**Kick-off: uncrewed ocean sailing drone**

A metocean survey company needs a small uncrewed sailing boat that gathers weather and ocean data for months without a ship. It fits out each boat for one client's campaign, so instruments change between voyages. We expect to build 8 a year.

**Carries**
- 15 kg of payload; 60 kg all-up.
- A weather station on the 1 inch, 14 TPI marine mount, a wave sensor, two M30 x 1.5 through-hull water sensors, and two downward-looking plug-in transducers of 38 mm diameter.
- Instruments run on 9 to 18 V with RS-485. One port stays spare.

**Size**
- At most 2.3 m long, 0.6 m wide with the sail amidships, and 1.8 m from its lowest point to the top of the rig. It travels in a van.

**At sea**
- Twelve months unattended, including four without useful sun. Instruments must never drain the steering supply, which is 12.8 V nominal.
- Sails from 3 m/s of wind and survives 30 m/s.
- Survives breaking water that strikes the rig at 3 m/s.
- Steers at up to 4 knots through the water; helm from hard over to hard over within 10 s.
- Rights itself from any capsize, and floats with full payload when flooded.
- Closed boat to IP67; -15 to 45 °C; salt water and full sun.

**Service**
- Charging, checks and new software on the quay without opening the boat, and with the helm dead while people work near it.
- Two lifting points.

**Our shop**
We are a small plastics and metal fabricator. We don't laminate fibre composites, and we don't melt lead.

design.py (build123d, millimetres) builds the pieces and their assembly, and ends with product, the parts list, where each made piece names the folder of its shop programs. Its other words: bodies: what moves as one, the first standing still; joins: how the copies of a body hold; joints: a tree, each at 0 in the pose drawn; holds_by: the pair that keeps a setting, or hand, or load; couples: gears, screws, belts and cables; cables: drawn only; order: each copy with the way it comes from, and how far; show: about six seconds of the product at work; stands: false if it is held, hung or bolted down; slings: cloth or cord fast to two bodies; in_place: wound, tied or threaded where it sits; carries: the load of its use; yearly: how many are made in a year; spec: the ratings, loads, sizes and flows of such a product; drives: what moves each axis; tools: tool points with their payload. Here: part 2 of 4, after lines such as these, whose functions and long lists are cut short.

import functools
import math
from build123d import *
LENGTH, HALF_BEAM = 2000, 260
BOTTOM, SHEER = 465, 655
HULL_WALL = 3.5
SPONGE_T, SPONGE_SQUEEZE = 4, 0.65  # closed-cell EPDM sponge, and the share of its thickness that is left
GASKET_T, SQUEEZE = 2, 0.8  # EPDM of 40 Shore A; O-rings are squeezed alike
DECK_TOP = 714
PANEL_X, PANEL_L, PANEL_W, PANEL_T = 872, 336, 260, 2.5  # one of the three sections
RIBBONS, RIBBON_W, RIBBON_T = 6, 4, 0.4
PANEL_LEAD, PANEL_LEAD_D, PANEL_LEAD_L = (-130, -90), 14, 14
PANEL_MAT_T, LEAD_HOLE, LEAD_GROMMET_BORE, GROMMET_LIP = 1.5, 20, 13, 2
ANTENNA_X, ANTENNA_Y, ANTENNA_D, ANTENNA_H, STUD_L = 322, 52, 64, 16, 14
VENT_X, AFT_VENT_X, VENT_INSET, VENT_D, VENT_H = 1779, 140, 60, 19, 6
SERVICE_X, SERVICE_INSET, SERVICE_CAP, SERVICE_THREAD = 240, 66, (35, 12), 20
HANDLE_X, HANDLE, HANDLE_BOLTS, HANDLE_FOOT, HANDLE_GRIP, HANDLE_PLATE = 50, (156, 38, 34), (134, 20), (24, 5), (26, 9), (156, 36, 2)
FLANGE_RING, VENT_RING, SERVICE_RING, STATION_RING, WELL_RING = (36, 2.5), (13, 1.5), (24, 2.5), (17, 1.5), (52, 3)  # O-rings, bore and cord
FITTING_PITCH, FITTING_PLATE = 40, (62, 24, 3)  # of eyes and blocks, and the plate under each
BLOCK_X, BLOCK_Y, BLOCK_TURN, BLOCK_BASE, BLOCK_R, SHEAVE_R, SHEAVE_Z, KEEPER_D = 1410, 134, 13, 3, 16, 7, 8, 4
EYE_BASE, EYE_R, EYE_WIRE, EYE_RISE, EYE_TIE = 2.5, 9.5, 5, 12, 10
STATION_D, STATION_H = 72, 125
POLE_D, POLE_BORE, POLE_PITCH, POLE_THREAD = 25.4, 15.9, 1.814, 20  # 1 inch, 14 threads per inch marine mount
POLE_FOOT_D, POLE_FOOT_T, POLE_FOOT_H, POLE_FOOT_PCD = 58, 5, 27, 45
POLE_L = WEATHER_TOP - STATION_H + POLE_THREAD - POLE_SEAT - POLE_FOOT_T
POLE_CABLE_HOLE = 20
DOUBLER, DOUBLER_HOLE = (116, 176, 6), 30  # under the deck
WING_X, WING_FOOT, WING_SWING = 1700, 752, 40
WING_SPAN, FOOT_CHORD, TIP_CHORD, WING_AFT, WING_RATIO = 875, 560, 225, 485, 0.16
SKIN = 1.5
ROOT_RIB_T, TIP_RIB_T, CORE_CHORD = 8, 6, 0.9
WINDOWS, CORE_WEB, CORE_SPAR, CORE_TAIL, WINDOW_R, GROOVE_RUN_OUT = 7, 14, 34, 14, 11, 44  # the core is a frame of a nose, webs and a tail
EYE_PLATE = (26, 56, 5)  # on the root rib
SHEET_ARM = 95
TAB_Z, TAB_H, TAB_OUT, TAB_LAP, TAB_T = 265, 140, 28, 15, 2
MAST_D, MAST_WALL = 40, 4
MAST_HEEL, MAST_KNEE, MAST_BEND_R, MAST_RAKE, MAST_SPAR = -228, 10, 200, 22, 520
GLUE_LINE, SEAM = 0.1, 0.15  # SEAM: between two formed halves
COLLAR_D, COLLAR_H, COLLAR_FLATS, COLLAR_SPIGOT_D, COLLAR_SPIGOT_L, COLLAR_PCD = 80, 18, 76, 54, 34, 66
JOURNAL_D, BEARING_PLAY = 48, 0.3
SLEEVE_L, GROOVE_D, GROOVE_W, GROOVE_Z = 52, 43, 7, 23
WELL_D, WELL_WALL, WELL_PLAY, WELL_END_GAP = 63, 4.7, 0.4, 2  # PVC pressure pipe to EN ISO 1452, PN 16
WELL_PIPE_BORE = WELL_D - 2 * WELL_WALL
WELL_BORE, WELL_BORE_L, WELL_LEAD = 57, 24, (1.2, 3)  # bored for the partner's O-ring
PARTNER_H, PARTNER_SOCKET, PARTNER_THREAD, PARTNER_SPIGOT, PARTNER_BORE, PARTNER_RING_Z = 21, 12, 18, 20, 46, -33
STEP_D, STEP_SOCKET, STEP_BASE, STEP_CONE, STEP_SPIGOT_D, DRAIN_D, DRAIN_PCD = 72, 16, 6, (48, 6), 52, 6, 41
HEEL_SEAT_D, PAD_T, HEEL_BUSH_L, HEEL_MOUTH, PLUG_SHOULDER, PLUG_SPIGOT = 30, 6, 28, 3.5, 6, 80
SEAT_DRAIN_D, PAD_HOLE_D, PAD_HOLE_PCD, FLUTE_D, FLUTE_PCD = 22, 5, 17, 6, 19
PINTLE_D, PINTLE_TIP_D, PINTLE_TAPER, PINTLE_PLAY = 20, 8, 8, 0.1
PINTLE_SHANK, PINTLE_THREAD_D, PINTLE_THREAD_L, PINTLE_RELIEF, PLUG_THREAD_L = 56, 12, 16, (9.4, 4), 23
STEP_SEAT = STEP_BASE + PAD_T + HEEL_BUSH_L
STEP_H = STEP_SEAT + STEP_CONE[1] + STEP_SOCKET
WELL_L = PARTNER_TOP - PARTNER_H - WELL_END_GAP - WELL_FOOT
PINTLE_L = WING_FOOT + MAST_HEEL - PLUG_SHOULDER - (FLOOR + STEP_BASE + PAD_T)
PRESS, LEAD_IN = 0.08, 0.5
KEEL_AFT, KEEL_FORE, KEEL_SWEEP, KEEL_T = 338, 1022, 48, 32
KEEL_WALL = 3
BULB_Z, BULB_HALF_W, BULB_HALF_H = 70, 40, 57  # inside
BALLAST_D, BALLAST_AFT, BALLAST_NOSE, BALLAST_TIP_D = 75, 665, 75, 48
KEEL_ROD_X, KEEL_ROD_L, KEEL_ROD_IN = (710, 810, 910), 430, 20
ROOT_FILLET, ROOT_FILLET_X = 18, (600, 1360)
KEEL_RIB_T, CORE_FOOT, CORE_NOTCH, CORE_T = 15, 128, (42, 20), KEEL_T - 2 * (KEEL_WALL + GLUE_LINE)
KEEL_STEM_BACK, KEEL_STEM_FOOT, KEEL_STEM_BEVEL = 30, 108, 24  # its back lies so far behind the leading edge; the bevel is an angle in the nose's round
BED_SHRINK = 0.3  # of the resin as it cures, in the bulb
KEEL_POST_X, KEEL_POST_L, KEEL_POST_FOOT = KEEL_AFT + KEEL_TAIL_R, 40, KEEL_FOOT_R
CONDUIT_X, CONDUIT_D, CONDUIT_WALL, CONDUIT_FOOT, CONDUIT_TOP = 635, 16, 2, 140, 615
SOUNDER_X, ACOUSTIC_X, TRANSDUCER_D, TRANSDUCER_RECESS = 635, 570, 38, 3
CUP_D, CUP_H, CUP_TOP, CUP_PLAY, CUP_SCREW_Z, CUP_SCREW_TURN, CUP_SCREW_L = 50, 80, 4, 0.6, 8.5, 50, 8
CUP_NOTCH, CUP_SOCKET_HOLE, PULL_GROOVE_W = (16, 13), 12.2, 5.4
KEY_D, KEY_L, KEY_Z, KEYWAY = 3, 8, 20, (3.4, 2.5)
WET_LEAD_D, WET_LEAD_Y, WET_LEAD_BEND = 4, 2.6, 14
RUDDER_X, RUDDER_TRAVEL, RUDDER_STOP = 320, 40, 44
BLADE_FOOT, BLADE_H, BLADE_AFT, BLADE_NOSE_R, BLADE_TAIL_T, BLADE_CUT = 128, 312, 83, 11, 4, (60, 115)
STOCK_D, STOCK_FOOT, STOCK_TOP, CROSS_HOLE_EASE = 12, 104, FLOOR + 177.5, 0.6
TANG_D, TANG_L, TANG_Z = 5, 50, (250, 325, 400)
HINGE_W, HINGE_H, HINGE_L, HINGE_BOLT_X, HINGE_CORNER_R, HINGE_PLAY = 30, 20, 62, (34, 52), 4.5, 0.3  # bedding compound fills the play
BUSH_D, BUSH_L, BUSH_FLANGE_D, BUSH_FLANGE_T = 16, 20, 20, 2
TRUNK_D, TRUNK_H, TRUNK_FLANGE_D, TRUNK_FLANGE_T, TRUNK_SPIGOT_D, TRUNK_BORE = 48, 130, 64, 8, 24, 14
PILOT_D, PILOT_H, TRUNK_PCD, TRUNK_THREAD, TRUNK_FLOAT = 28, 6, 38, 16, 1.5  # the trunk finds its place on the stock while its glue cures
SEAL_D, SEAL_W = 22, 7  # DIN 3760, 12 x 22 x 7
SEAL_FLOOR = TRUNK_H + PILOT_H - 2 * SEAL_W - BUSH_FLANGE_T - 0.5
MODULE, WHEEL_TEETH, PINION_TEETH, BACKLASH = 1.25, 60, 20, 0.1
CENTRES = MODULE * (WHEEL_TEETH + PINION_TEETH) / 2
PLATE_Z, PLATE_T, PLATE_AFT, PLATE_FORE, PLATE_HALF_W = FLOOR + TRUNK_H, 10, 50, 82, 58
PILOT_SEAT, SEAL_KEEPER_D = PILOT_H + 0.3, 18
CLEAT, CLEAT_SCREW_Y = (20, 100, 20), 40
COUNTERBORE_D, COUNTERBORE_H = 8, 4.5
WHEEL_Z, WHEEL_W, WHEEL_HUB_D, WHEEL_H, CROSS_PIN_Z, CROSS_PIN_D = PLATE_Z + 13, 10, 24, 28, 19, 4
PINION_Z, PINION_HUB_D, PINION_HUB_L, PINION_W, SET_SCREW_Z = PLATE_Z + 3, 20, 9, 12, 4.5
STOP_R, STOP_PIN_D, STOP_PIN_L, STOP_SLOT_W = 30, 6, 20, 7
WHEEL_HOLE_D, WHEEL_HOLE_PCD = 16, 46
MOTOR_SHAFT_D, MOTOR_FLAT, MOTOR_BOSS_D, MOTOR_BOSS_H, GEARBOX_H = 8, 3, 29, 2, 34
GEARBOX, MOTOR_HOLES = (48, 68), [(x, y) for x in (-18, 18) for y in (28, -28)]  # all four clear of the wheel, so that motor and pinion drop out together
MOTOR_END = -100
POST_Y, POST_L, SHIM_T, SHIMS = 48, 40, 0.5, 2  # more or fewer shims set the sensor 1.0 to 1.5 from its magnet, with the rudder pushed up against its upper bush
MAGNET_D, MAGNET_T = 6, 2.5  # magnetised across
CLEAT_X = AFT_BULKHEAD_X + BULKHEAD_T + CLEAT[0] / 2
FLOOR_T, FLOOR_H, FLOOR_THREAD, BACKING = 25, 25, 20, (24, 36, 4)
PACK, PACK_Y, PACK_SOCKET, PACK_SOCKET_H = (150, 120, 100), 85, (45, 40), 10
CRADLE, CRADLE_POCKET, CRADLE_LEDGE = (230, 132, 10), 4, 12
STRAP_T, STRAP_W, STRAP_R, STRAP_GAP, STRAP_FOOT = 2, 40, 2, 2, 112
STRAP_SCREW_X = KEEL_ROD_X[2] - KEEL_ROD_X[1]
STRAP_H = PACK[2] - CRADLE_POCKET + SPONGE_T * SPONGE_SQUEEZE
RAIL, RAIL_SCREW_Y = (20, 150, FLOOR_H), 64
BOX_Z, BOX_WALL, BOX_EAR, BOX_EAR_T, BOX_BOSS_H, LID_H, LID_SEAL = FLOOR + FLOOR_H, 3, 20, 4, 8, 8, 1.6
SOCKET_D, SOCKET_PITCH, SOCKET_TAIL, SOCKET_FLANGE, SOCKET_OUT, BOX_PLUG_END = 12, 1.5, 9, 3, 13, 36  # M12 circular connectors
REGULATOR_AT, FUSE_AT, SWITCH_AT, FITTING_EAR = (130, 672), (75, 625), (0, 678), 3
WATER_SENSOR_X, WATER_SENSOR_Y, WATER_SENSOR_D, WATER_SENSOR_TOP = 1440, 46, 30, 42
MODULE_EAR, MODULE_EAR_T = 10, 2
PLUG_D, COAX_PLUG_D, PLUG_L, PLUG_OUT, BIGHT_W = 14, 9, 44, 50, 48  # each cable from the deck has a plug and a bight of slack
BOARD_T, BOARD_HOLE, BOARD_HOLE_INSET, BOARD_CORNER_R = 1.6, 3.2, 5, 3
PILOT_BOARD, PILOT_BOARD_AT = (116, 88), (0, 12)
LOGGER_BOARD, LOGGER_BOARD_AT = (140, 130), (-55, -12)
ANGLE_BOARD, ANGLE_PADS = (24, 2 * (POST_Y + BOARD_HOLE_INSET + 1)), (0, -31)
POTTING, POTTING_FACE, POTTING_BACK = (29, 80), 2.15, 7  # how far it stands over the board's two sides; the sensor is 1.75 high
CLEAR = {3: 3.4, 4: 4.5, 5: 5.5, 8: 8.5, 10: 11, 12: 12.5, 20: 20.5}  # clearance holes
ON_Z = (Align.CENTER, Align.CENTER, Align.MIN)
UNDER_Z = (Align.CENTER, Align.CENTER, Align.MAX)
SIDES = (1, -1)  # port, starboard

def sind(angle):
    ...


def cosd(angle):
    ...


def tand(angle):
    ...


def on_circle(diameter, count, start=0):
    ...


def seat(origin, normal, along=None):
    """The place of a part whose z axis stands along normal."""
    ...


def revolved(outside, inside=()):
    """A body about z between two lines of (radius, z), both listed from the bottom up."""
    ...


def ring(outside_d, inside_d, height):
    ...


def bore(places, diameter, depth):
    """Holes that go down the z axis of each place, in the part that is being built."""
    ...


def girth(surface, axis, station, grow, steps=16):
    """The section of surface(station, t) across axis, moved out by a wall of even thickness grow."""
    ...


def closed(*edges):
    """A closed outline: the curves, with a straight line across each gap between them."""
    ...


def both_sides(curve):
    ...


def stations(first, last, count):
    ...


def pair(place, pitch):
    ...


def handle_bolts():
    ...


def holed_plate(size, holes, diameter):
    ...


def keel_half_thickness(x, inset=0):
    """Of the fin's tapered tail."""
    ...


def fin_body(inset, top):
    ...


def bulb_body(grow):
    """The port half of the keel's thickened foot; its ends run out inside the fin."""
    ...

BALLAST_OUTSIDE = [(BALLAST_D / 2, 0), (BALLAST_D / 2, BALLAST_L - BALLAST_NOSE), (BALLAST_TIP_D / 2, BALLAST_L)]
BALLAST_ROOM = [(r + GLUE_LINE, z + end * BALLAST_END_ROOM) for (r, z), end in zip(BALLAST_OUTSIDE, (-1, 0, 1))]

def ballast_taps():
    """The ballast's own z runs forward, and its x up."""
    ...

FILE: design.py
def make_ballast():
    with BuildPart() as ballast:
        add(revolved(BALLAST_OUTSIDE))
        bore(ballast_taps(), 10, KEEL_ROD_IN + 8)
    return ballast.part


def ballast_place():
    return seat((BALLAST_AFT, 0, BULB_Z), (1, 0, 0), (0, 0, 1))


def wet_leads():
    """From the sockets of the sounder and the acoustic modem into the conduit."""
    socket_z = CUP_H - CUP_TOP + SOCKET_TAIL
    run_z = socket_z + WET_LEAD_BEND + 4
    return [[(SOUNDER_X, WET_LEAD_Y, socket_z), (CONDUIT_X, WET_LEAD_Y, CONDUIT_FOOT)],
            [(ACOUSTIC_X, -WET_LEAD_Y, socket_z), (ACOUSTIC_X, -WET_LEAD_Y, run_z), (CONDUIT_X, -WET_LEAD_Y, run_z), (CONDUIT_X, -WET_LEAD_Y, CONDUIT_FOOT)]]


def make_ballast_bed():
    """Fills the keel's whole foot, level with the underside of the core: it pots the ballast, the cups and their leads, backs the foot's seam, and is ballast itself.
    The closed keel stands upright, and is filled in three lifts down its hollow tail through the rib; the air leaves between stem and core.
    The rods and the resin round its sides hold the ballast; its two end faces are coated with soft sealant first, and stay clear of the resin."""
    with BuildPart() as half:
        add(fin_body(KEEL_WALL + GLUE_LINE, CORE_FOOT))
        add(bulb_body(-BED_SHRINK))
        split(bisect_by=Plane.XZ, keep=Keep.BOTTOM)
    with BuildPart() as bed:
        add(half.part)
        mirror(about=Plane.XZ)
        with BuildSketch(Plane.XZ):
            with Locations((KEEL_POST_X + KEEL_POST_L, KEEL_POST_FOOT)):
                Rectangle(2 * KEEL_POST_L, CORE_FOOT, align=(Align.MAX, Align.MIN))
            back = [(KEEL_FORE + z * tand(KEEL_SWEEP) - KEEL_STEM_BACK / cosd(KEEL_SWEEP), z) for z in (BOTTOM, KEEL_STEM_FOOT)]
            Polygon(*back, (LENGTH, KEEL_STEM_FOOT), (LENGTH, BOTTOM), align=None)
        extrude(amount=KEEL_T, both=True, mode=Mode.SUBTRACT)
        add(ballast_place() * revolved(BALLAST_ROOM), mode=Mode.SUBTRACT)
        bore([(x, 0, CORE_FOOT) for x in KEEL_ROD_X], 10 + GLUE_LINE, BULB_HALF_H)
        bore([(x, 0, CUP_H) for x in (SOUNDER_X, ACOUSTIC_X)], CUP_D + 2 * GLUE_LINE, CUP_H)
        bore([(x, 0, CUP_H - CUP_TOP + SOCKET_TAIL) for x in (SOUNDER_X, ACOUSTIC_X)], 20, SOCKET_TAIL)
        for way in wet_leads():
            with BuildLine() as lead:
                FilletPolyline(*way, radius=WET_LEAD_BEND) if len(way) > 2 else Line(*way)
            with BuildSketch(Plane(way[0])):
                Circle(WET_LEAD_D / 2 + 3 * GLUE_LINE)
            sweep(path=lead.wire(), mode=Mode.SUBTRACT)
    return bed.part


ROOT_FILLET_SECTION = [(0, 0), (0, -ROOT_FILLET), (2, -ROOT_FILLET), (ROOT_FILLET, -2), (ROOT_FILLET, 0)]
ROOT_FILLET_L = ROOT_FILLET_X[1] - ROOT_FILLET_X[0]


def make_root_fillet():
    """Bonded in the corner between keel and hull: it more than doubles the width that the keel stands on."""
    with BuildPart() as strip:
        with BuildSketch(Plane.YZ):
            Polygon(*ROOT_FILLET_SECTION, align=None)
        extrude(amount=ROOT_FILLET_L, both=True)
        for s in SIDES:
            split(bisect_by=Plane((s * ROOT_FILLET_L / 2, 0, 0), z_dir=(s, 1, 0)), keep=Keep.BOTTOM)
    return strip.part


CUP_OUTSIDE = [(CUP_D / 2 - 1, 0), (CUP_D / 2, 1), (CUP_D / 2, CUP_H - 2), (CUP_D / 2 - 2, CUP_H)]
CUP_BORE = TRANSDUCER_D + CUP_PLAY
CUP_KEY = seat((CUP_D / 2, 0, KEY_Z), (1, 0, 0))
CUP_INSIDE = [(CUP_BORE / 2 + 1, 0), (CUP_BORE / 2, 1), (CUP_BORE / 2, CUP_H - CUP_TOP), (CUP_SOCKET_HOLE / 2, CUP_H - CUP_TOP), (CUP_SOCKET_HOLE / 2, CUP_H)]


def cup_screws():
    return [seat((x, y, CUP_SCREW_Z), (x, y, 0)) for x, y in on_circle(CUP_D, 2, CUP_SCREW_TURN)]


def make_transducer_cup():
    """Bonded in the keel's foot, and open to the sea: a transducer plugs into it from below, its face sheltered by the rim.
    A notch on each side of the fin bares the transducer's groove, for fingers or two levers. The socket is turned to match the key before its nut is tightened."""
    with BuildPart() as cup:
        add(revolved(CUP_OUTSIDE, CUP_INSIDE))
        Box(CUP_NOTCH[0], 2 * CUP_D, 2 * CUP_NOTCH[1], mode=Mode.SUBTRACT)
        bore([place * Pos(0, 0, 1) for place in cup_screws()], 5, CUP_D / 2)
        bore([CUP_KEY * Pos(0, 0, 1)], KEY_D, CUP_D / 2)
    return cup.part


def make_conduit():
    """Brings the keel's cables up above the waterline, and is potted."""
    return ring(CONDUIT_D, CONDUIT_D - 2 * CONDUIT_WALL, CONDUIT_TOP - CONDUIT_FOOT)


# ================================================================ rudder
def blade_flank():
    """The port side of the blade's section: a round nose, and a straight run to the tail."""
    tail = (-BLADE_AFT, BLADE_TAIL_T / 2)
    angle = math.atan2(tail[1], tail[0]) - math.acos(BLADE_NOSE_R / math.hypot(*tail))
    with BuildLine(mode=Mode.PRIVATE) as flank:
        nose = CenterArc((0, 0), BLADE_NOSE_R, 0, math.degrees(angle))
        Line(nose @ 1, tail)
    return flank.wire()


def blade_outline():
    top = BLADE_FOOT + BLADE_H
    return [(BLADE_NOSE_R, BLADE_FOOT), (BLADE_NOSE_R, top), (-BLADE_AFT, top), (-BLADE_AFT, BLADE_FOOT + BLADE_CUT[1]), (BLADE_CUT[0] - BLADE_AFT, BLADE_FOOT)]


def make_rudder_half_port():
    flank = blade_flank()
    with BuildPart() as half:
        with BuildSketch(Plane.XY.offset(BLADE_FOOT)):
            with BuildLine():
                add(flank)
                Polyline(flank @ 1, (-BLADE_AFT, 0), flank @ 0)
            make_face()
        extrude(amount=BLADE_H, dir=(0, 0, 1))
        with BuildSketch(Plane.XZ):
            Polygon(*blade_outline()[3:], (-BLADE_AFT, BLADE_FOOT), align=None)
        extrude(amount=2 * BLADE_NOSE_R, both=True, mode=Mode.SUBTRACT)
        bore([(0, 0, BLADE_FOOT + BLADE_H)], STOCK_D + GLUE_LINE, BLADE_H)
        bore([seat((0, 0, z), (1, 0, 0)) for z in TANG_Z], TANG_D, TANG_L - STOCK_D / 2 + 1)
        with Locations(*((STOCK_D / 2 - TANG_L - 1, 0, z) for z in TANG_Z)):
            Sphere(TANG_D / 2, rotation=(0, 90, 0), mode=Mode.SUBTRACT)
    return half.part


def make_rudder_half_starboard():
    with BuildPart() as half:
        add(mirror(make_rudder_half_port(), about=Plane.XZ, mode=Mode.PRIVATE))
    return half.part


STOCK_OUTSIDE = [(STOCK_D / 2 - 0.6, STOCK_FOOT), (STOCK_D / 2, STOCK_FOOT + 0.6), (STOCK_D / 2, STOCK_TOP - 2), (STOCK_D / 2 - 0.8, STOCK_TOP)]


def stock_cross_holes():
    """(z, diameter): three tangs, and the wheel's pin."""
    return [*((z, TANG_D) for z in TANG_Z), (WHEEL_Z + CROSS_PIN_Z, CROSS_PIN_D)]


def cross_hole_mouths():
    """The pin's hole passes the seals' lips, and is eased at both ends."""
    return [seat((s * STOCK_D / 2, 0, WHEEL_Z + CROSS_PIN_Z), (s, 0, 0)) for s in SIDES]


def make_rudder_stock():
    with BuildPart() as stock:
        add(revolved(STOCK_OUTSIDE))
        bore([(0, 0, STOCK_TOP)], MAGNET_D + GLUE_LINE, MAGNET_T)
        for z, diameter in stock_cross_holes():
            bore([seat((STOCK_D, 0, z), (1, 0, 0))], diameter, 2 * STOCK_D)
        with Locations(*cross_hole_mouths()):
            Cone(CROSS_PIN_D / 2 - 1, CROSS_PIN_D / 2 + CROSS_HOLE_EASE, 1 + CROSS_HOLE_EASE, align=UNDER_Z, mode=Mode.SUBTRACT)
    return stock.part


def make_rudder_hinge():
    """A fork that is bolted over the keel's trailing edge, with an eye for a bush."""
    jaw = [(x - RUDDER_X, keel_half_thickness(x) + HINGE_PLAY) for x in (KEEL_AFT - HINGE_PLAY, RUDDER_X + HINGE_L)]
    with BuildPart() as hinge:
        with BuildSketch() as outline:
            Circle(HINGE_W / 2)
            Rectangle(HINGE_L, HINGE_W, align=(Align.MIN, Align.CENTER))
            Polygon(*((x, -y) for x, y in jaw), *reversed(jaw), align=None, mode=Mode.SUBTRACT)
            fillet([v for v in outline.vertices() if abs(v.X - jaw[0][0]) < 0.1], HINGE_CORNER_R)
            Circle(BUSH_D / 2, mode=Mode.SUBTRACT)
        extrude(amount=HINGE_H / 2, both=True)
        chamfer([e for e in hinge.edges().filter_by(GeomType.CIRCLE) if abs(e.radius - BUSH_D / 2) < 0.01], LEAD_IN)
        bore([seat((x, HINGE_W / 2, 0), (0, 1, 0)) for x in HINGE_BOLT_X], CLEAR[5], HINGE_W)
    return hinge.part


def shank(diameter, low, high, lead_low=0.0, lead_high=0.0):
    """(radius, z) along a round face; a lead-in is positive on a shaft and negative in a bore."""
    r = diameter / 2
    return [*([(r - lead_low, low)] if lead_low else []), (r, low + abs(lead_low)), (r, high - abs(lead_high)), *([(r - lead_high, high)] if lead_high else [])]


BUSH_OUTSIDE = shank(BUSH_D + PRESS, -BUSH_L, 0, 0.6) + shank(BUSH_FLANGE_D, 0, BUSH_FLANGE_T)
BUSH_INSIDE = shank(STOCK_D + BEARING_PLAY, -BUSH_L, BUSH_FLANGE_T, -0.4, -0.4)


def make_rudder_bush():
    return revolved(BUSH_OUTSIDE, BUSH_INSIDE)


TRUNK_OUTSIDE = (shank(TRUNK_SPIGOT_D, -HULL_WALL, 0, 0.6) + shank(TRUNK_FLANGE_D, 0, TRUNK_FLANGE_T, 0, 1)
                 + shank(TRUNK_D, TRUNK_FLANGE_T, TRUNK_H, 0, 0.5) + shank(PILOT_D - 0.1, TRUNK_H, TRUNK_H + PILOT_H, 0, 0.6))
TRUNK_INSIDE = (shank(TRUNK_BORE, -HULL_WALL, SEAL_FLOOR - BUSH_L - 1) + shank(BUSH_D, SEAL_FLOOR - BUSH_L - 1, SEAL_FLOOR, 0, -0.5)
                + shank(SEAL_D, SEAL_FLOOR, TRUNK_H + PILOT_H, 0, -0.6))


def make_rudder_trunk():
    """Carries the stock's top bush, its two seals and the drive, above the waterline."""
    with BuildPart() as trunk:
        add(revolved(TRUNK_OUTSIDE, TRUNK_INSIDE))
        bore([(x, y, TRUNK_H) for x, y in on_circle(TRUNK_PCD, 4, 45)], 4, TRUNK_THREAD)
    return trunk.part


def stop_slot():
    sweep_angle = RUDDER_STOP - math.degrees((STOP_SLOT_W - STOP_PIN_D) / 2 / STOP_R)
    with BuildSketch() as slot:
        SlotArc(Edge.make_circle(STOP_R, start_angle=180 - sweep_angle, end_angle=180 + sweep_angle), STOP_SLOT_W)
    return slot.sketch


def plate_counterbores():
    """Over the trunk, the gearmotor and the cleat."""
    return [*on_circle(TRUNK_PCD, 4, 45), *((CENTRES + x, y) for x, y in MOTOR_HOLES), *((CLEAT_X - RUDDER_X, s * CLEAT_SCREW_Y) for s in SIDES)]


def make_drive_cleat():
    """Bonded to the aft bulkhead, so that every screw of the drive is reached from above."""
    with BuildPart() as cleat:
        Box(*CLEAT, align=UNDER_Z)
        bore([(0, s * CLEAT_SCREW_Y) for s in SIDES], 4, CLEAT[2])
    return cleat.part


def make_drive_plate():
    """Sets the gears' centres, and keeps the seals and the bush in the trunk."""
    with BuildPart() as plate:
        with BuildSketch():
            with Locations(((PLATE_FORE - PLATE_AFT) / 2, 0)):
                RectangleRounded(PLATE_FORE + PLATE_AFT, 2 * PLATE_HALF_W, 8)
            Circle(SEAL_KEEPER_D / 2, mode=Mode.SUBTRACT)
            with Locations((CENTRES, 0)):
                Circle(MOTOR_BOSS_D / 2, mode=Mode.SUBTRACT)
            add(stop_slot(), mode=Mode.SUBTRACT)
        extrude(amount=PLATE_T)
        bore([(0, 0, PILOT_SEAT)], PILOT_D, PILOT_SEAT)
        chamfer([e for e in plate.edges().filter_by(GeomType.CIRCLE).group_by(Axis.Z)[0] if e.is_closed], LEAD_IN)
        with Locations(*((x, y, PLATE_T) for x, y in plate_counterbores())):
            CounterBoreHole(CLEAR[4] / 2, COUNTERBORE_D / 2, COUNTERBORE_H, PLATE_T)
        bore([(0, s * POST_Y, PLATE_T) for s in SIDES], 3, PLATE_T)
    return plate.part


def gear_outline(teeth):
    """Involute teeth of 20 degrees; the first stands on +x."""
    pitch = MODULE * teeth / 2
    base, tip, root = pitch * cosd(20), pitch + MODULE, pitch - 1.25 * MODULE
    involute = lambda r: math.degrees(math.tan(a := math.acos(min(base / r, 1))) - a)
    half_angle = lambda r: math.degrees((math.pi * MODULE - 2 * BACKLASH) / 4 / pitch) + involute(pitch) - involute(r)
    radii = stations(max(base, root), tip, 5)
    at = lambda r, angle: (r * cosd(angle), r * sind(angle))
    with BuildSketch() as outline:
        with BuildLine():
            for middle in (360 * k / teeth for k in range(teeth)):
                for s in SIDES:
                    Spline(*(at(r, middle + s * half_angle(r)) for r in radii))
                    if root < base:
                        Line(at(root, middle + s * half_angle(base)), at(base, middle + s * half_angle(base)))
                RadiusArc(at(tip, middle + half_angle(tip)), at(tip, middle - half_angle(tip)), tip)
                RadiusArc(at(root, middle + 360 / teeth - half_angle(root)), at(root, middle + half_angle(root)), root)
        make_face()
    return outline.sketch


WHEEL_OUTSIDE = shank(MODULE * (WHEEL_TEETH + 2), 0, WHEEL_W) + shank(WHEEL_HUB_D, WHEEL_W, WHEEL_H, 0, 0.6)
WHEEL_INSIDE = shank(STOCK_D + 0.02, 0, WHEEL_H, -0.5, -0.5)
PINION_OUTSIDE = shank(PINION_HUB_D, 0, PINION_HUB_L, 0.5) + shank(MODULE * (PINION_TEETH + 2), PINION_HUB_L, PINION_HUB_L + PINION_W)
PINION_LEAD = MOTOR_SHAFT_D / 2 - MOTOR_FLAT + LEAD_IN
PINION_INSIDE = shank(2 * MOTOR_FLAT, 0, PINION_HUB_L + PINION_W, -PINION_LEAD, -PINION_LEAD)


def wheel_holes():
    """They lighten it; the sixth place is the stop pin's."""
    return on_circle(WHEEL_HOLE_PCD, 6, 180)[1:]


def make_rudder_wheel():
    with BuildPart() as wheel:
        extrude(gear_outline(WHEEL_TEETH), WHEEL_W, dir=(0, 0, 1))
        add(revolved(WHEEL_OUTSIDE[2:]))
        add(revolved(WHEEL_INSIDE), mode=Mode.SUBTRACT)
        bore([(-STOP_R, 0, WHEEL_W)], STOP_PIN_D, WHEEL_W)
        bore([(x, y, WHEEL_W) for x, y in wheel_holes()], WHEEL_HOLE_D, WHEEL_W)
        bore([seat((WHEEL_HUB_D, 0, CROSS_PIN_Z), (1, 0, 0))], CROSS_PIN_D, 2 * WHEEL_HUB_D)
    return wheel.part


def pinion_bore():
    """Fits the gearmotor's shaft, 8 mm with a flat at 7."""
    with BuildSketch() as section:
        Circle(MOTOR_SHAFT_D / 2)
        split(bisect_by=Plane.YZ.offset(MOTOR_FLAT), keep=Keep.BOTTOM)
    return section.sketch


def make_pinion():
    """The flat in its bore carries the torque; the set screw keeps it on the shaft."""
    with BuildPart() as pinion:
        extrude(Pos(0, 0, PINION_HUB_L) * gear_outline(PINION_TEETH), PINION_W, dir=(0, 0, 1))
        add(revolved(PINION_OUTSIDE[:3]))
        add(revolved(PINION_INSIDE), mode=Mode.SUBTRACT)
        extrude(pinion_bore(), PINION_HUB_L + PINION_W, dir=(0, 0, 1), mode=Mode.SUBTRACT)
        bore([seat((PINION_HUB_D, 0, SET_SCREW_Z), (1, 0, 0))], 4, PINION_HUB_D)
    return pinion.part


# ================================================================ wing
def chord(z):
    return FOOT_CHORD + (TIP_CHORD - FOOT_CHORD) * z / WING_SPAN


def wing_surface(z, t):
    """The inside of the port skin, a symmetric NACA section; t runs from the nose to the upright trailing edge."""
    s, length = t * t, chord(z) - SKIN
    thickness = 0.2969 * t - 0.126 * s - 0.3516 * s ** 2 + 0.2843 * s ** 3 - 0.1036 * s ** 4
    return Vector(length * (1 - s) - WING_AFT, 5 * WING_RATIO * length * thickness, z)


def wing_half(grow, low=ROOT_RIB_T, high=WING_SPAN - TIP_RIB_T):
    """The port half of the wing as one solid: the room in the skin, or with grow = SKIN its outside."""
    curves = [girth(wing_surface, Axis.Z, z, grow) for z in (low, high)]
    heels = [[Edge.make_line(c @ 1, ((c @ 1).X, 0, (c @ 1).Z))] if grow else [] for c in curves]
    return Solid.make_loft([closed(c, *heel) for c, heel in zip(curves, heels)], ruled=True)


def make_wing_skin_port():
    with BuildPart() as skin:
        add(wing_half(SKIN, ROOT_RIB_T + GLUE_LINE, WING_SPAN - TIP_RIB_T - GLUE_LINE))
        add(wing_half(0, 0, WING_SPAN), mode=Mode.SUBTRACT)
        split(bisect_by=Plane.XZ.offset(-SEAM / 2), keep=Keep.BOTTOM)
        split(bisect_by=Plane.YZ.offset(-WING_AFT + 0.5))
    return skin.part


def make_wing_skin_starboard():
    with BuildPart() as skin:
        add(mirror(make_wing_skin_port(), about=Plane.XZ, mode=Mode.PRIVATE))
    return skin.part


def mast_line():
    """The mast's centre line: upright in its bearings, then raked with the wing's front."""
    knee = Vector(-MAST_BEND_R * (1 - cosd(MAST_RAKE)), 0, MAST_KNEE + MAST_BEND_R * sind(MAST_RAKE))
    with BuildLine() as line:
        upright = Line((0, 0, MAST_HEEL), (0, 0, MAST_KNEE))
        TangentArc(upright @ 1, knee, tangent=(0, 0, 1))
        Line(knee, knee + Vector(-sind(MAST_RAKE), 0, cosd(MAST_RAKE)) * MAST_SPAR)
    return line.wire()


def make_mast():
    with BuildPart() as mast:
        with BuildSketch(Plane.XY.offset(MAST_HEEL)):
            Circle(MAST_D / 2)
            Circle(MAST_D / 2 - MAST_WALL, mode=Mode.SUBTRACT)
        sweep(path=mast_line())
    return mast.part


def core_tail(z):
    return (chord(z) - SKIN) * (1 - CORE_CHORD) - WING_AFT


def core_windows():
    """(x, z) of each window's corners; the lowest is open to the root rib, and takes the eye's plate."""
    spar_foot, spar_head = mast_line().edges()[-1] @ 0, mast_line() @ 1
    fore = lambda z: spar_head.X + (spar_head.Z - max(z, spar_foot.Z)) * tand(MAST_RAKE) - CORE_SPAR
    webs = stations(-CORE_WEB, WING_SPAN - TIP_RIB_T - CORE_WEB / 2, WINDOWS + 1)
    spans = [(low + CORE_WEB / 2, high - CORE_WEB / 2) for low, high in zip(webs, webs[1:])]
    return [[(core_tail(low) + CORE_TAIL, low), (fore(low), low), (fore(high), high), (core_tail(high) + CORE_TAIL, high)] for low, high in spans]


@functools.cache
def make_wing_core_port():
    path, radius = mast_line(), MAST_D / 2 + GLUE_LINE
    with BuildPart() as core:
        add(wing_half(0))
        split(bisect_by=Plane((core_tail(0), 0, 0), z_dir=(WING_SPAN, 0, core_tail(0) - core_tail(WING_SPAN))))
        with BuildSketch(Plane.XY.offset(MAST_HEEL)):
            Circle(radius)
        sweep(path=path, mode=Mode.SUBTRACT)
        with BuildSketch(Plane.XZ) as windows:
            for window in core_windows():
                Polygon(*window, align=None)
            fillet(windows.vertices(), WINDOW_R)
            with Locations(((path @ 1).X, (path @ 1).Z)):
                Circle(GROOVE_RUN_OUT / 2)
        extrude(amount=FOOT_CHORD * WING_RATIO, both=True, mode=Mode.SUBTRACT)
    return core.part


def make_wing_core_starboard():
    with BuildPart() as core:
        add(mirror(make_wing_core_port(), about=Plane.XZ, mode=Mode.PRIVATE))
    return core.part


def wing_section(z):
    face = Face(both_sides(girth(wing_surface, Axis.Z, z, SKIN)))
    return face.split(Plane.YZ.offset(-WING_AFT + 0.5))


def sheet_eye_place():
    return seat((-SHEET_ARM, 0, 0), (0, 0, -1), (0, 1, 0))


def make_root_rib():
    with BuildPart() as rib:
        extrude(wing_section(ROOT_RIB_T), ROOT_RIB_T, dir=(0, 0, -1))
        bore([(0, 0, ROOT_RIB_T)], MAST_D + 2 * GLUE_LINE, ROOT_RIB_T)
        bore(pair(sheet_eye_place(), FITTING_PITCH), CLEAR[5], ROOT_RIB_T)
    return rib.part


def eye_plate_taps():
    return [Pos(0, s * FITTING_PITCH / 2, EYE_PLATE[2]) for s in SIDES]


def make_eye_plate():
    """Bonded on the root rib; the sheets' eye is screwed into it through the rib."""
    return holed_plate(EYE_PLATE, [(0, s * FITTING_PITCH / 2) for s in SIDES], 5)


def make_tip_rib():
    with BuildPart() as rib:
        extrude(wing_section(WING_SPAN - TIP_RIB_T), TIP_RIB_T, dir=(0, 0, 1))
    return rib.part


def make_wing_tab():
    with BuildPart() as tab:
        with BuildSketch():
            Ellipse(TAB_OUT, TAB_H / 2)
            split(bisect_by=Plane.YZ, keep=Keep.BOTTOM)
            Rectangle(TAB_LAP, TAB_H, align=(Align.MIN, Align.CENTER))
        extrude(amount=TAB_T)
    return tab.part


def tab_place():
    edge = girth(wing_surface, Axis.Z, TAB_Z, SKIN)
    forward = (edge % 1) * -1
    return seat(edge @ 1, Vector(0, 0, 1).cross(forward), forward)


SLEEVE_OUTSIDE = (shank(JOURNAL_D, -SLEEVE_L, GROOVE_Z - SLEEVE_L - GROOVE_W / 2, 1) + shank(GROOVE_D, GROOVE_Z - SLEEVE_L - GROOVE_W / 2, GROOVE_Z - SLEEVE_L + GROOVE_W / 2)
                  + shank(JOURNAL_D, GROOVE_Z - SLEEVE_L + GROOVE_W / 2, 0))
SLEEVE_INSIDE = shank(MAST_D + 2 * GLUE_LINE, -SLEEVE_L, 0, -0.5, -0.5)
PINTLE_TIP = -PLUG_SHOULDER - PINTLE_L
PINTLE_TOP = PINTLE_SHANK - PLUG_SHOULDER
PINTLE_OUTSIDE = ([(PINTLE_TIP_D / 2, PINTLE_TIP)] + shank(PINTLE_D, PINTLE_TIP + PINTLE_TAPER, PINTLE_TOP, 0, 1) + shank(PINTLE_RELIEF[0], PINTLE_TOP, PINTLE_TOP + PINTLE_RELIEF[1])
                  + shank(PINTLE_THREAD_D, PINTLE_TOP + PINTLE_RELIEF[1], PINTLE_TOP + PINTLE_THREAD_L, 0, 1.3))
PLUG_OUTSIDE = shank(MAST_D, -PLUG_SHOULDER, 0, 2) + shank(MAST_D - 2 * MAST_WALL - 2 * GLUE_LINE, 0, PLUG_SPIGOT, 0, 1)

PLUG_INSIDE = [*shank(PINTLE_D + PINTLE_PLAY, -PLUG_SHOULDER, PINTLE_TOP, -LEAD_IN), (0, PINTLE_TOP), (0, PLUG_SPIGOT)]
COLLAR_OUTSIDE = shank(COLLAR_SPIGOT_D, -COLLAR_SPIGOT_L, 0, 1) + shank(COLLAR_D, 0, COLLAR_H, 0, 1.5)
COLLAR_INSIDE = shank(JOURNAL_D + BEARING_PLAY, -COLLAR_SPIGOT_L, COLLAR_H, -0.4, -1)
WELL_GROOVE_D = WELL_BORE - 2 * SQUEEZE * WELL_RING[1]
WELL_GROOVE = [PARTNER_RING_Z - s * 0.7 * WELL_RING[1] for s in SIDES]
PARTNER_FOOT = -PARTNER_H - PARTNER_SPIGOT
PARTNER_OUTSIDE = (shank(WELL_BORE - WELL_PLAY, PARTNER_FOOT, WELL_GROOVE[0], 2) + shank(WELL_GROOVE_D, *WELL_GROOVE) + shank(WELL_BORE - WELL_PLAY, WELL_GROOVE[1], -PARTNER_H)
                   + shank(COLLAR_D, -PARTNER_H, 0, 1, 0.5))
PARTNER_INSIDE = shank(PARTNER_BORE, PARTNER_FOOT, -PARTNER_SOCKET, -0.6, -2) + shank(COLLAR_SPIGOT_D + 0.2, -PARTNER_SOCKET, 0, 0, -0.6)
WELL_OUTSIDE = shank(WELL_D, 0, WELL_L)
WELL_INSIDE = shank(WELL_PIPE_BORE, 0, WELL_L - WELL_BORE_L - WELL_LEAD[1]) + shank(WELL_BORE, WELL_L - WELL_BORE_L, WELL_L - WELL_LEAD[1]) + [(WELL_BORE / 2 + WELL_LEAD[0], WELL_L)]
STEP_OUTSIDE = shank(STEP_SPIGOT_D, -HULL_WALL, 0, 0.6) + shank(STEP_D, 0, STEP_H, 0, 1)
STEP_INSIDE = [*shank(SEAT_DRAIN_D, -HULL_WALL, STEP_BASE), *shank(HEEL_SEAT_D, STEP_BASE, STEP_SEAT), (STEP_CONE[0] / 2, STEP_SEAT + STEP_CONE[1]),
               *shank(WELL_D + 2 * GLUE_LINE, STEP_H - STEP_SOCKET, STEP_H, 0, -0.6)]
HEEL_BUSH_OUTSIDE = shank(HEEL_SEAT_D + PRESS, 0, HEEL_BUSH_L, 0.6)
HEEL_BUSH_INSIDE = shank(PINTLE_D + BEARING_PLAY, 0, HEEL_BUSH_L, -1, -HEEL_MOUTH)
PAD_OUTSIDE = shank(HEEL_SEAT_D - 0.3, 0, PAD_T, 0.6, 0.6)
LOCK_Z = WING_FOOT - SLEEVE_L + GROOVE_Z - DECK_TOP


def make_mast_sleeve():
    """The mast's upper journal; two screws in the collar reach into its groove and keep the wing in."""
    return revolved(SLEEVE_OUTSIDE, SLEEVE_INSIDE)


def make_heel_plug():
    """Bonded in the mast: it seals the tube's foot, and keeps the pintle's steel from touching its aluminium."""
    with BuildPart() as plug:
        add(revolved(PLUG_OUTSIDE, PLUG_INSIDE))
        bore([Pos(0, 0, PINTLE_TOP) * Rot(180, 0, 0)], PINTLE_THREAD_D, PLUG_THREAD_L)
    return plug.part


def make_pintle():
    """The wing's lower journal, screwed into the plug so that it can be renewed. It has no shoulder where it bends, with 135 MPa when the mast yields.
    Its tapered tip finds the bush's mouth from anywhere in the well."""
    return revolved(PINTLE_OUTSIDE)


def lock_places():
    return [seat((x, y, LOCK_Z), (x, y, 0)) for x, y in on_circle(COLLAR_FLATS, 2, 135)]


def make_mast_collar():
    """The wing's upper bearing."""
    with BuildPart() as collar:
        add(revolved(COLLAR_OUTSIDE, COLLAR_INSIDE))
        for place in lock_places():
            split(bisect_by=Plane(place), keep=Keep.BOTTOM)
        bore(lock_places(), 5, COLLAR_FLATS / 2)
        bore([(x, y, COLLAR_H) for x, y in on_circle(COLLAR_PCD, 4)], CLEAR[5], COLLAR_H)
    return collar.part


def make_mast_partner():
    """Stays screwed to the deck and its doubler, and slides into the well on an O-ring at whatever turn and height."""
    with BuildPart() as partner:
        add(revolved(PARTNER_OUTSIDE, PARTNER_INSIDE))
        bore(on_circle(COLLAR_PCD, 4), 5, PARTNER_THREAD)
    return partner.part


def make_well_gasket():
    with BuildPart() as gasket:
        add(ring(COLLAR_D, COLLAR_SPIGOT_D + 1, GASKET_T))
        bore([(x, y, GASKET_T) for x, y in on_circle(COLLAR_PCD, 4)], CLEAR[5], GASKET_T)
    return gasket.part


def make_mast_well():
    """The pipe's own bore scatters by over a millimetre, so its top is bored to size."""
    return revolved(WELL_OUTSIDE, WELL_INSIDE)


def make_mast_step():
    """Its spigot finds the mast's place in the hull. Three drains open the well to the sea, so that it holds nothing above the waterline and needs no moving seal.
    The bearing's seat is open to the sea as well."""
    with BuildPart() as step:
        add(revolved(STEP_OUTSIDE, STEP_INSIDE))
        bore([(x, y, STEP_H) for x, y in on_circle(DRAIN_PCD, 3)], DRAIN_D, STEP_H + HULL_WALL)
    return step.part


def make_heel_bush():
    """Each wave pumps water through its three flutes."""
    with BuildPart() as bush:
        add(revolved(HEEL_BUSH_OUTSIDE, HEEL_BUSH_INSIDE))
        bore([(x, y, HEEL_BUSH_L) for x, y in on_circle(FLUTE_PCD, 3)], FLUTE_D, HEEL_BUSH_L)
    return bush.part


def make_thrust_pad():
    """Carries the wing's weight; silt falls out through its holes. A shim under it, or a cut off the pintle, sets the retaining screws clear in their groove."""
    with BuildPart() as pad:
        add(revolved(PAD_OUTSIDE))
        bore([(x, y, PAD_T) for x, y in on_circle(PAD_HOLE_PCD, 3)], PAD_HOLE_D, PAD_T)
    return pad.part


# ================================================================ weather mast
POLE_OUTSIDE = shank(POLE_D, 0, POLE_L, 0, 1.5)
POLE_INSIDE = shank(POLE_BORE, 0, POLE_L)
POLE_FOOT_OUTSIDE = shank(POLE_FOOT_D, 0, POLE_FOOT_T, 0, 0.8) + shank(POLE_D + 5.6, POLE_FOOT_T, POLE_FOOT_H, 0, 1)
POLE_FOOT_INSIDE = shank(SOCKET_D, 0, POLE_FOOT_T) + shank(POLE_D + 2 * GLUE_LINE, POLE_FOOT_T, POLE_FOOT_H, 0, -0.5)


def make_weather_mast():
    return revolved(POLE_OUTSIDE, POLE_INSIDE)


def make_weather_gasket():
    with BuildPart() as gasket:
        add(ring(POLE_FOOT_D, POLE_CABLE_HOLE, GASKET_T))
        bore([(x, y, GASKET_T) for x, y in on_circle(POLE_FOOT_PCD, 3)], CLEAR[5], GASKET_T)
    return gasket.part


def make_deck_doubler():
    """Spreads the weather mast's leverage out to the deck's edges."""
    with BuildPart() as doubler:
        with BuildSketch():
            RectangleRounded(*DOUBLER[:2], 12)
            Circle(DOUBLER_HOLE / 2, mode=Mode.SUBTRACT)
        extrude(amount=DOUBLER[2])
        bore([(x, y, DOUBLER[2]) for x, y in on_circle(POLE_FOOT_PCD, 3)], CLEAR[5], DOUBLER[2])
    return doubler.part


def make_weather_foot():
    with BuildPart() as foot:
        add(revolved(POLE_FOOT_OUTSIDE, POLE_FOOT_INSIDE))
        bore([(x, y, POLE_FOOT_T) for x, y in on_circle(POLE_FOOT_PCD, 3)], CLEAR[5], POLE_FOOT_T)
    return foot.part


# ================================================================ batteries, boxes and boards
def make_battery_cradle():
    with BuildPart() as cradle:
        with BuildSketch():
            RectangleRounded(*CRADLE[:2], 8)
        extrude(amount=CRADLE[2])
        with BuildSketch(Plane.XY.offset(CRADLE[2])):
            RectangleRounded(PACK[0] + 1, PACK[1] + 1, 8.5)
        extrude(amount=-CRADLE_POCKET, mode=Mode.SUBTRACT)
        with BuildSketch():
            RectangleRounded(PACK[0] - 2 * CRADLE_LEDGE, PACK[1] - 2 * CRADLE_LEDGE, 8)
        extrude(amount=CRADLE[2], mode=Mode.SUBTRACT)
        bore([(s * STRAP_SCREW_X, 0, CRADLE[2]) for s in SIDES], CLEAR[5], CRADLE[2])
    return cradle.part


def make_battery_strap():
    leg, middle = PACK[0] / 2 + STRAP_GAP + STRAP_T / 2, STRAP_T / 2
    with BuildPart() as strap:
        with BuildSketch(Plane.XZ):
            with BuildLine():
                FilletPolyline((-STRAP_FOOT, middle), (-leg, middle), (-leg, STRAP_H + middle), (leg, STRAP_H + middle), (leg, middle), (STRAP_FOOT, middle), radius=STRAP_R + middle)
            trace(line_width=STRAP_T)
        extrude(amount=STRAP_W / 2, both=True)
        bore([(s * STRAP_SCREW_X, 0, STRAP_T) for s in SIDES], CLEAR[5], STRAP_T)
    return strap.part


def make_battery_pad():
    with BuildPart() as pad:
        with BuildSketch():
            RectangleRounded(PACK[0] - 30, STRAP_W, 3)
        extrude(amount=SPONGE_T)
    return pad.part


def make_box_rail():
    with BuildPart() as rail:
        Box(*RAIL, align=ON_Z)
        bore([(0, s * RAIL_SCREW_Y, RAIL[2]) for s in SIDES], 5, FLOOR_THREAD)
    return rail.part


def corners(size, inset, at=(0, 0)):
    return [(at[0] + a * (size[0] / 2 - inset), at[1] + b * (size[1] / 2 - inset)) for a in SIDES for b in SIDES]


ANGLE_BOARD_HOLES = [(0, s * POST_Y) for s in SIDES]


def bare_board(size, holes):
    with BuildPart() as board:
        with BuildSketch():
            RectangleRounded(*size, BOARD_CORNER_R)
            with Locations(*holes):
                Circle(BOARD_HOLE / 2, mode=Mode.SUBTRACT)
        extrude(amount=BOARD_T)
    return board.part


def make_autopilot_board():
    return bare_board(PILOT_BOARD, corners(PILOT_BOARD, BOARD_HOLE_INSET))


def make_logger_board():
    return bare_board(LOGGER_BOARD, corners(LOGGER_BOARD, BOARD_HOLE_INSET))


def make_angle_board():
    return bare_board(ANGLE_BOARD, ANGLE_BOARD_HOLES)


def make_angle_potting():
    """Cast round the board's parts and the end of its cable; only the two screwed ends stay bare."""
    with BuildPart() as potting:
        with BuildSketch(Plane.XY.offset(-POTTING_BACK)):
            RectangleRounded(*POTTING, 3)
        extrude(amount=POTTING_BACK + BOARD_T + POTTING_FACE)
        chamfer(potting.faces().sort_by(Axis.Z)[0].edges(), 1)
        Box(*ANGLE_BOARD, BOARD_T, align=ON_Z, mode=Mode.SUBTRACT)
    return potting.part


# ================================================================ bought units
def port_places(size, ports, z):
    return [seat((wall * size[0] / 2, y, z), (wall, 0, 0)) for wall, y in ports.values()]


def box_ears(size):
    return [(a * (size[0] + BOX_EAR) / 2, b * RAIL_SCREW_Y) for a in SIDES for b in SIDES]


def lid_screws(size):
    return corners(size, 9)


def box_rim(size):
    with BuildSketch() as rim:
        RectangleRounded(*size[:2], 9)
        Rectangle(size[0] - 2 * BOX_WALL - 24, size[1] - 2 * BOX_WALL, mode=Mode.SUBTRACT)
        Rectangle(size[0] - 2 * BOX_WALL, size[1] - 2 * BOX_WALL - 24, mode=Mode.SUBTRACT)
    return rim.sketch


def make_box(size, ports, port_z, bosses):
    with BuildPart() as box:
        extrude(box_rim(size), size[2])
        with BuildSketch():
            RectangleRounded(*size[:2], 9)
        extrude(amount=BOX_WALL)
        for s in SIDES:
            with BuildSketch():
                with Locations((s * (size[0] + BOX_EAR - 2) / 2, 0)):
                    Rectangle(BOX_EAR + 2, 2 * RAIL_SCREW_Y + 18)
            extrude(amount=BOX_EAR_T)
        with Locations(*bosses):
            Cylinder(4, BOX_WALL + BOX_BOSS_H, align=ON_Z)
        bore([(x, y, BOX_WALL + BOX_BOSS_H) for x, y in bosses], 3, BOX_BOSS_H + 0.5)
        bore([(x, y, BOX_EAR_T) for x, y in box_ears(size)], CLEAR[5], BOX_EAR_T)
        bore([(x, y, size[2]) for x, y in lid_screws(size)], 4, 14)
        bore(port_places(size, ports, port_z), SOCKET_D, BOX_WALL)
    return box.part


def make_lid_seal(size):
    with BuildPart() as seal:
        extrude(box_rim(size), LID_SEAL / SQUEEZE)
        bore([(x, y, LID_SEAL / SQUEEZE) for x, y in lid_screws(size)], CLEAR[4], 2 * LID_SEAL)
    return seal.part


def make_lid(size):
    with BuildPart() as lid:
        extrude(box_rim(size), LID_H - BOX_WALL)
        with BuildSketch(Plane.XY.offset(LID_H - BOX_WALL)):
            RectangleRounded(*size[:2], 9)
        extrude(amount=BOX_WALL)
        fillet(lid.faces().sort_by(Axis.Z)[-1].edges(), 2)
        bore([(x, y, LID_H) for x, y in lid_screws(size)], CLEAR[4], LID_H)
    return lid.part


def make_case(size, radius=4):
    with BuildPart() as case:
        with BuildSketch():
            RectangleRounded(*size[:2], radius)
        extrude(amount=size[2])
        chamfer(case.faces().sort_by(Axis.Z)[-1].edges(), radius / 4)
    return case.part


def make_fitting(size):
    """A potted unit with an ear at each end."""
    with BuildPart() as unit:
        add(make_case(size))
        with BuildSketch():
            SlotOverall(size[0] + 28, 14)
        extrude(amount=FITTING_EAR)
        bore(pair(Pos(0, 0, FITTING_EAR), size[0] + 14), CLEAR[4], FITTING_EAR)
    return unit.part


def module_holes(size, at=(0, 0)):
    return corners((size[0] + 2 * MODULE_EAR, size[1]), MODULE_EAR / 2, at)


def make_module(size, radius=4):
    """A modem or sensor on a flanged base."""
    with BuildPart() as module:
        add(make_case(size, radius))
        with BuildSketch():
            RectangleRounded(size[0] + 2 * MODULE_EAR, size[1], 3)
        extrude(amount=MODULE_EAR_T)
        bore([(x, y, MODULE_EAR_T) for x, y in module_holes(size)], CLEAR[3], MODULE_EAR_T)
    return module.part


def make_plug(d, cable_d):
    """A sealed plug in its socket, drawn as one piece"""
    grip = PLUG_L / 4
    return revolved(shank(d - 2, -PLUG_L / 2, -grip, 1) + shank(d, -grip, grip, 0.5, 0.5) + shank(d - 2, grip, PLUG_L / 2, 0, 1), shank(cable_d, -PLUG_L / 2, PLUG_L / 2))


def make_socket():
    """A sealed panel socket; the seal under its flange is left out"""
    with BuildPart() as socket:
        add(revolved(shank(SOCKET_D, -SOCKET_TAIL, SOCKET_OUT, 0.5, 0.5)))
        with BuildSketch():
            RegularPolygon(8, 6, major_radius=False)
        extrude(amount=SOCKET_FLANGE)
    return socket.part


def make_socket_plug(end=BOX_PLUG_END):
    """Screws onto a panel socket; a short one is a blanking cap."""
    mouth = SOCKET_FLANGE + 1
    body = shank(PLUG_D - 1, SOCKET_OUT + 3, end, 0, 2.5) if end > SOCKET_OUT + 3 else []
    return revolved(shank(PLUG_D + 1, mouth, SOCKET_OUT + 3, 0.5, 0.5) + body, [*shank(SOCKET_D, mouth, SOCKET_OUT), (0, SOCKET_OUT), (0, end)])


def make_service_socket():
    """Goes through the deck: its outer end has a screwed cap, drawn as one with it"""
    (d, height), flange = SERVICE_CAP, 4
    with BuildPart() as socket:
        add(revolved(shank(SOCKET_D, -STUD_L - SOCKET_OUT + SOCKET_FLANGE, -STUD_L, 0.5) + shank(SERVICE_THREAD, -STUD_L, 0, 0.5)
                     + shank(d, 0, flange, 0, 1) + shank(d - 4, flange, height, 0, 2)))
        add(ring_groove(SERVICE_RING), mode=Mode.SUBTRACT)
    return socket.part


def make_battery(side):
    with BuildPart() as pack:
        add(make_case(PACK, 8))
        with Locations((PACK_SOCKET[0], side * PACK_SOCKET[1], PACK[2])):
            Cylinder(8, PACK_SOCKET_H, align=ON_Z)
    return pack.part


def make_gearmotor():
    with BuildPart() as motor:
        with BuildSketch():
            RectangleRounded(*GEARBOX, 6)
        extrude(amount=-GEARBOX_H)
        with BuildSketch(Plane.XZ.offset(GEARBOX[1] / 2)):
            with Locations((8, -GEARBOX_H / 2 - 1)):
                Circle(15.5)
        extrude(amount=-MOTOR_END - GEARBOX[1] / 2)
        fillet(motor.faces().sort_by(Axis.Y)[0].edges(), 2)
        Cylinder(MOTOR_BOSS_D / 2 - 0.05, MOTOR_BOSS_H, align=ON_Z)
        bore([(0, 0, MOTOR_BOSS_H)], MOTOR_SHAFT_D + 0.05, 26)
        bore(MOTOR_HOLES, 4, 13)
    return motor.part


def make_gearmotor_shaft():
    with BuildPart() as shaft:
        add(revolved(shank(MOTOR_SHAFT_D - 0.02, -23.9, 22, 0, 0.5)))
        with Locations((MOTOR_FLAT - 0.02, 0, MOTOR_BOSS_H + 0.5)):
            Box(4, 10, 20, align=(Align.MIN, Align.CENTER, Align.MIN), mode=Mode.SUBTRACT)
    return shaft.part


def make_lip_seal():
    r, lip = SEAL_D / 2, STOCK_D / 2 - 0.1
    with BuildPart() as seal:
        with BuildSketch(Plane.XZ):
            Polygon((r, 0), (r, SEAL_W), (lip + 0.6, SEAL_W), (lip + 0.6, 3), (lip, 2), (lip + 0.6, 1), (lip + 1.8, 1), (lip + 1.8, 5.5), (r - 1.3, 5.5), (r - 1.3, 0), align=None)
        revolve(axis=Axis.Z)
    return seal.part


def make_solar_panel():
    with BuildPart() as panel:
        Box(PANEL_L - 1, PANEL_W, PANEL_T, align=ON_Z)
        with Locations(*ribbon_places()):
            Box(RIBBON_W, PANEL_W - 4, RIBBON_T, align=ON_Z, mode=Mode.SUBTRACT)
        with Locations(PANEL_LEAD):
            Cylinder(PANEL_LEAD_D / 2, PANEL_LEAD_L, align=UNDER_Z)
    return panel.part


def ribbon_places():
    return [Pos(((k + 0.5) / RIBBONS - 0.5) * PANEL_L, 0, PANEL_T - RIBBON_T) for k in range(RIBBONS)]


def make_bus_ribbon():
    with BuildPart() as ribbon:
        Box(RIBBON_W, PANEL_W - 4, RIBBON_T, align=ON_Z)
    return ribbon.part


def make_weather_station():
    """Ultrasonic wind sensor: the air passes between its cap and its body. It is screwed home on the mast's end, and then turned with the mast to face forward."""
    r, channel, neck = STATION_D / 2, (STATION_H - 42, STATION_H - 30), POLE_D / 2 + 3
    with BuildPart() as station:
        with BuildSketch(Plane.XZ):
            with BuildLine():
                Polyline((neck, 14), (neck, 0), (POLE_D / 2, 0), (POLE_D / 2, POLE_THREAD), (0, POLE_THREAD), (0, channel[0]), (r - 2, channel[0]), (r, channel[0] - 2), (r, 54))
                Spline((r, 54), (neck, 14), tangents=((0, -1), (0, -1)))
            make_face()
            with BuildLine():
                Polyline((0, STATION_H), (0, channel[1]), (r - 2, channel[1]), (r, channel[1] + 2), (r, STATION_H - 18), (r - 1.5, STATION_H - 17), (r - 1.5, STATION_H - 14), (r, STATION_H - 13), (r, STATION_H - 9))
                RadiusArc((r, STATION_H - 9), (r - 9, STATION_H), -9)
                Line((r - 9, STATION_H), (0, STATION_H))
            make_face()
        revolve(axis=Axis.Z)
        with Locations(*((x, y, channel[0]) for x, y in on_circle(STATION_D - 12, 4, 45))):
            Cylinder(2.5, channel[1] - channel[0], align=ON_Z)
        add(Pos(0, 0, POLE_THREAD) * ring_groove(STATION_RING), mode=Mode.SUBTRACT)
    return station.part


def ring_groove(size):
    """The face groove of an O-ring, from z = 0 up."""
    return ring(size[0] + 2.6 * size[1], size[0], SQUEEZE * size[1])


def make_dome(diameter, height, o_ring):
    """An antenna or a vent on a stud of M12 x 1.5."""
    with BuildPart() as dome:
        Cylinder(diameter / 2, height, align=ON_Z)
        fillet(dome.faces().sort_by(Axis.Z)[-1].edges(), 0.7 * height)
        Cylinder(6, STUD_L, align=UNDER_Z)
        add(ring_groove(o_ring), mode=Mode.SUBTRACT)
    return dome.part


def make_vent():
    with BuildPart() as vent:
        add(make_dome(VENT_D, VENT_H, VENT_RING))
        bore([(0, 0, 4)], 6, STUD_L + 4)
        bore([seat((VENT_D, 0, 2.8), (1, 0, 0))], 1.5, 2 * VENT_D)
    return vent.part


def make_transducer():
    """The wet socket of its cup plugs into its top. The cup's screws reach into its groove, by which it is also pulled out; the keyway clocks it, and lets water in behind it."""
    top = CUP_H - CUP_TOP - SOCKET_FLANGE - 1
    mate = CUP_H - CUP_TOP - SOCKET_OUT
    low, high = (CUP_SCREW_Z - s * PULL_GROOVE_W / 2 for s in SIDES)
    with BuildPart() as transducer:
        add(revolved(shank(TRANSDUCER_D, TRANSDUCER_RECESS, low, 0.5) + shank(CUP_D - 2 * CUP_SCREW_L, low, high) + shank(TRANSDUCER_D, high, top, 0, 1.5),
                     [(0, TRANSDUCER_RECESS), (0, mate), *shank(SOCKET_D + 0.1, mate, top, 0, -0.5)]))
        with Locations((TRANSDUCER_D / 2, 0)):
            Box(2 * KEYWAY[1], KEYWAY[0], CUP_H, align=ON_Z, mode=Mode.SUBTRACT)
    return transducer.part


def make_water_sensor():
    """Its flange seals under the hull, on an O-ring."""
    with BuildPart() as sensor:
        add(revolved(shank(36, -46, -6, 4) + shank(48, -6, 0, 1.5) + shank(WATER_SENSOR_D, 0, WATER_SENSOR_TOP - 12, 0, 1) + shank(14, WATER_SENSOR_TOP - 12, WATER_SENSOR_TOP)))
        add(FLIP * ring_groove(FLANGE_RING), mode=Mode.SUBTRACT)
    return sensor.part


def make_o_ring(size):
    with BuildPart() as o_ring:
        Torus(sum(size) / 2, size[1] / 2)
    return o_ring.part


def make_grommet(hole, inside, wall, lip, barb=GROMMET_LIP):
    """barb: how far the lip that is pushed through the hole stands out."""
    r = hole / 2
    outside = [(r, -lip), (r + barb, -lip / 2), (r + barb, 0), (r, 0), (r, wall), (r + GROMMET_LIP, wall), (r + GROMMET_LIP, wall + lip)]
    return revolved(outside, shank(inside, -lip, wall + lip, -1, -1))


def make_pad_eye():
    with BuildPart() as eye:
        with BuildSketch():
            SlotOverall(FITTING_PITCH + 13, 13)
        extrude(amount=EYE_BASE)
        with BuildLine(Plane.XZ) as bow:
            Line((-EYE_R, EYE_BASE), (-EYE_R, EYE_RISE))
            RadiusArc((-EYE_R, EYE_RISE), (EYE_R, EYE_RISE), EYE_R)
            Line((EYE_R, EYE_RISE), (EYE_R, EYE_BASE))
        with BuildSketch(Plane.XY.offset(EYE_BASE)):
            with Locations((-EYE_R, 0)):
                Circle(EYE_WIRE / 2)
        sweep(path=bow.wire())
        bore(pair(Pos(0, 0, EYE_BASE), FITTING_PITCH), CLEAR[5], EYE_BASE)
    return eye.part


def make_sheet_block():
    """A post on each side closes the gap between its cheeks, and keeps a slack sheet on the sheave."""
    with BuildPart() as block:
        with BuildSketch():
            SlotOverall(FITTING_PITCH + 14, 20)
            Circle(BLOCK_R)
        extrude(amount=BLOCK_BASE)
        Cylinder(SHEAVE_R, SHEAVE_Z + 4, align=ON_Z)
        with Locations(*((0, s * (BLOCK_R - KEEPER_D / 2 - 0.2)) for s in SIDES)):
            Cylinder(KEEPER_D / 2, SHEAVE_Z + 4, align=ON_Z)
        with BuildSketch(Plane.XY.offset(SHEAVE_Z + 4)):
            Ellipse(BLOCK_R - 2, BLOCK_R)
        extrude(amount=7)
        fillet(block.faces().sort_by(Axis.Z)[-1].edges(), 4)
        bore(pair(Pos(0, 0, BLOCK_BASE), FITTING_PITCH), CLEAR[5], BLOCK_BASE)
    return block.part


def make_handle():
    """A bridge handle on two feet."""
    (length, width, height), (foot_l, foot_t), (grip_w, grip_t) = HANDLE, HANDLE_FOOT, HANDLE_GRIP
    knee = length / 2 - foot_l
    with BuildPart() as handle:
        with BuildSketch(Plane.XZ) as arch:
            Trapezoid(2 * knee + 2, height, 80, align=(Align.CENTER, Align.MIN))
            fillet(arch.vertices().group_by(Axis.Y)[-1], 16)
            with BuildSketch(mode=Mode.SUBTRACT) as opening:
                Trapezoid(2 * (knee - grip_t) + 2, height - grip_t, 80, align=(Align.CENTER, Align.MIN))
                fillet(opening.vertices().group_by(Axis.Y)[-1], 8)
        extrude(amount=grip_w / 2, both=True)
        fillet([e for face in handle.faces().filter_by(Plane.XZ) for e in face.edges() if e.center().Z > 1], 3)
        with BuildSketch():
            with Locations(*pair(Pos(), length - foot_l - grip_t)):
                RectangleRounded(foot_l + grip_t, width, 6)
        extrude(amount=foot_t)
        bore([(x, y, foot_t) for x, y in handle_bolts()], CLEAR[5], foot_t)
    return handle.part
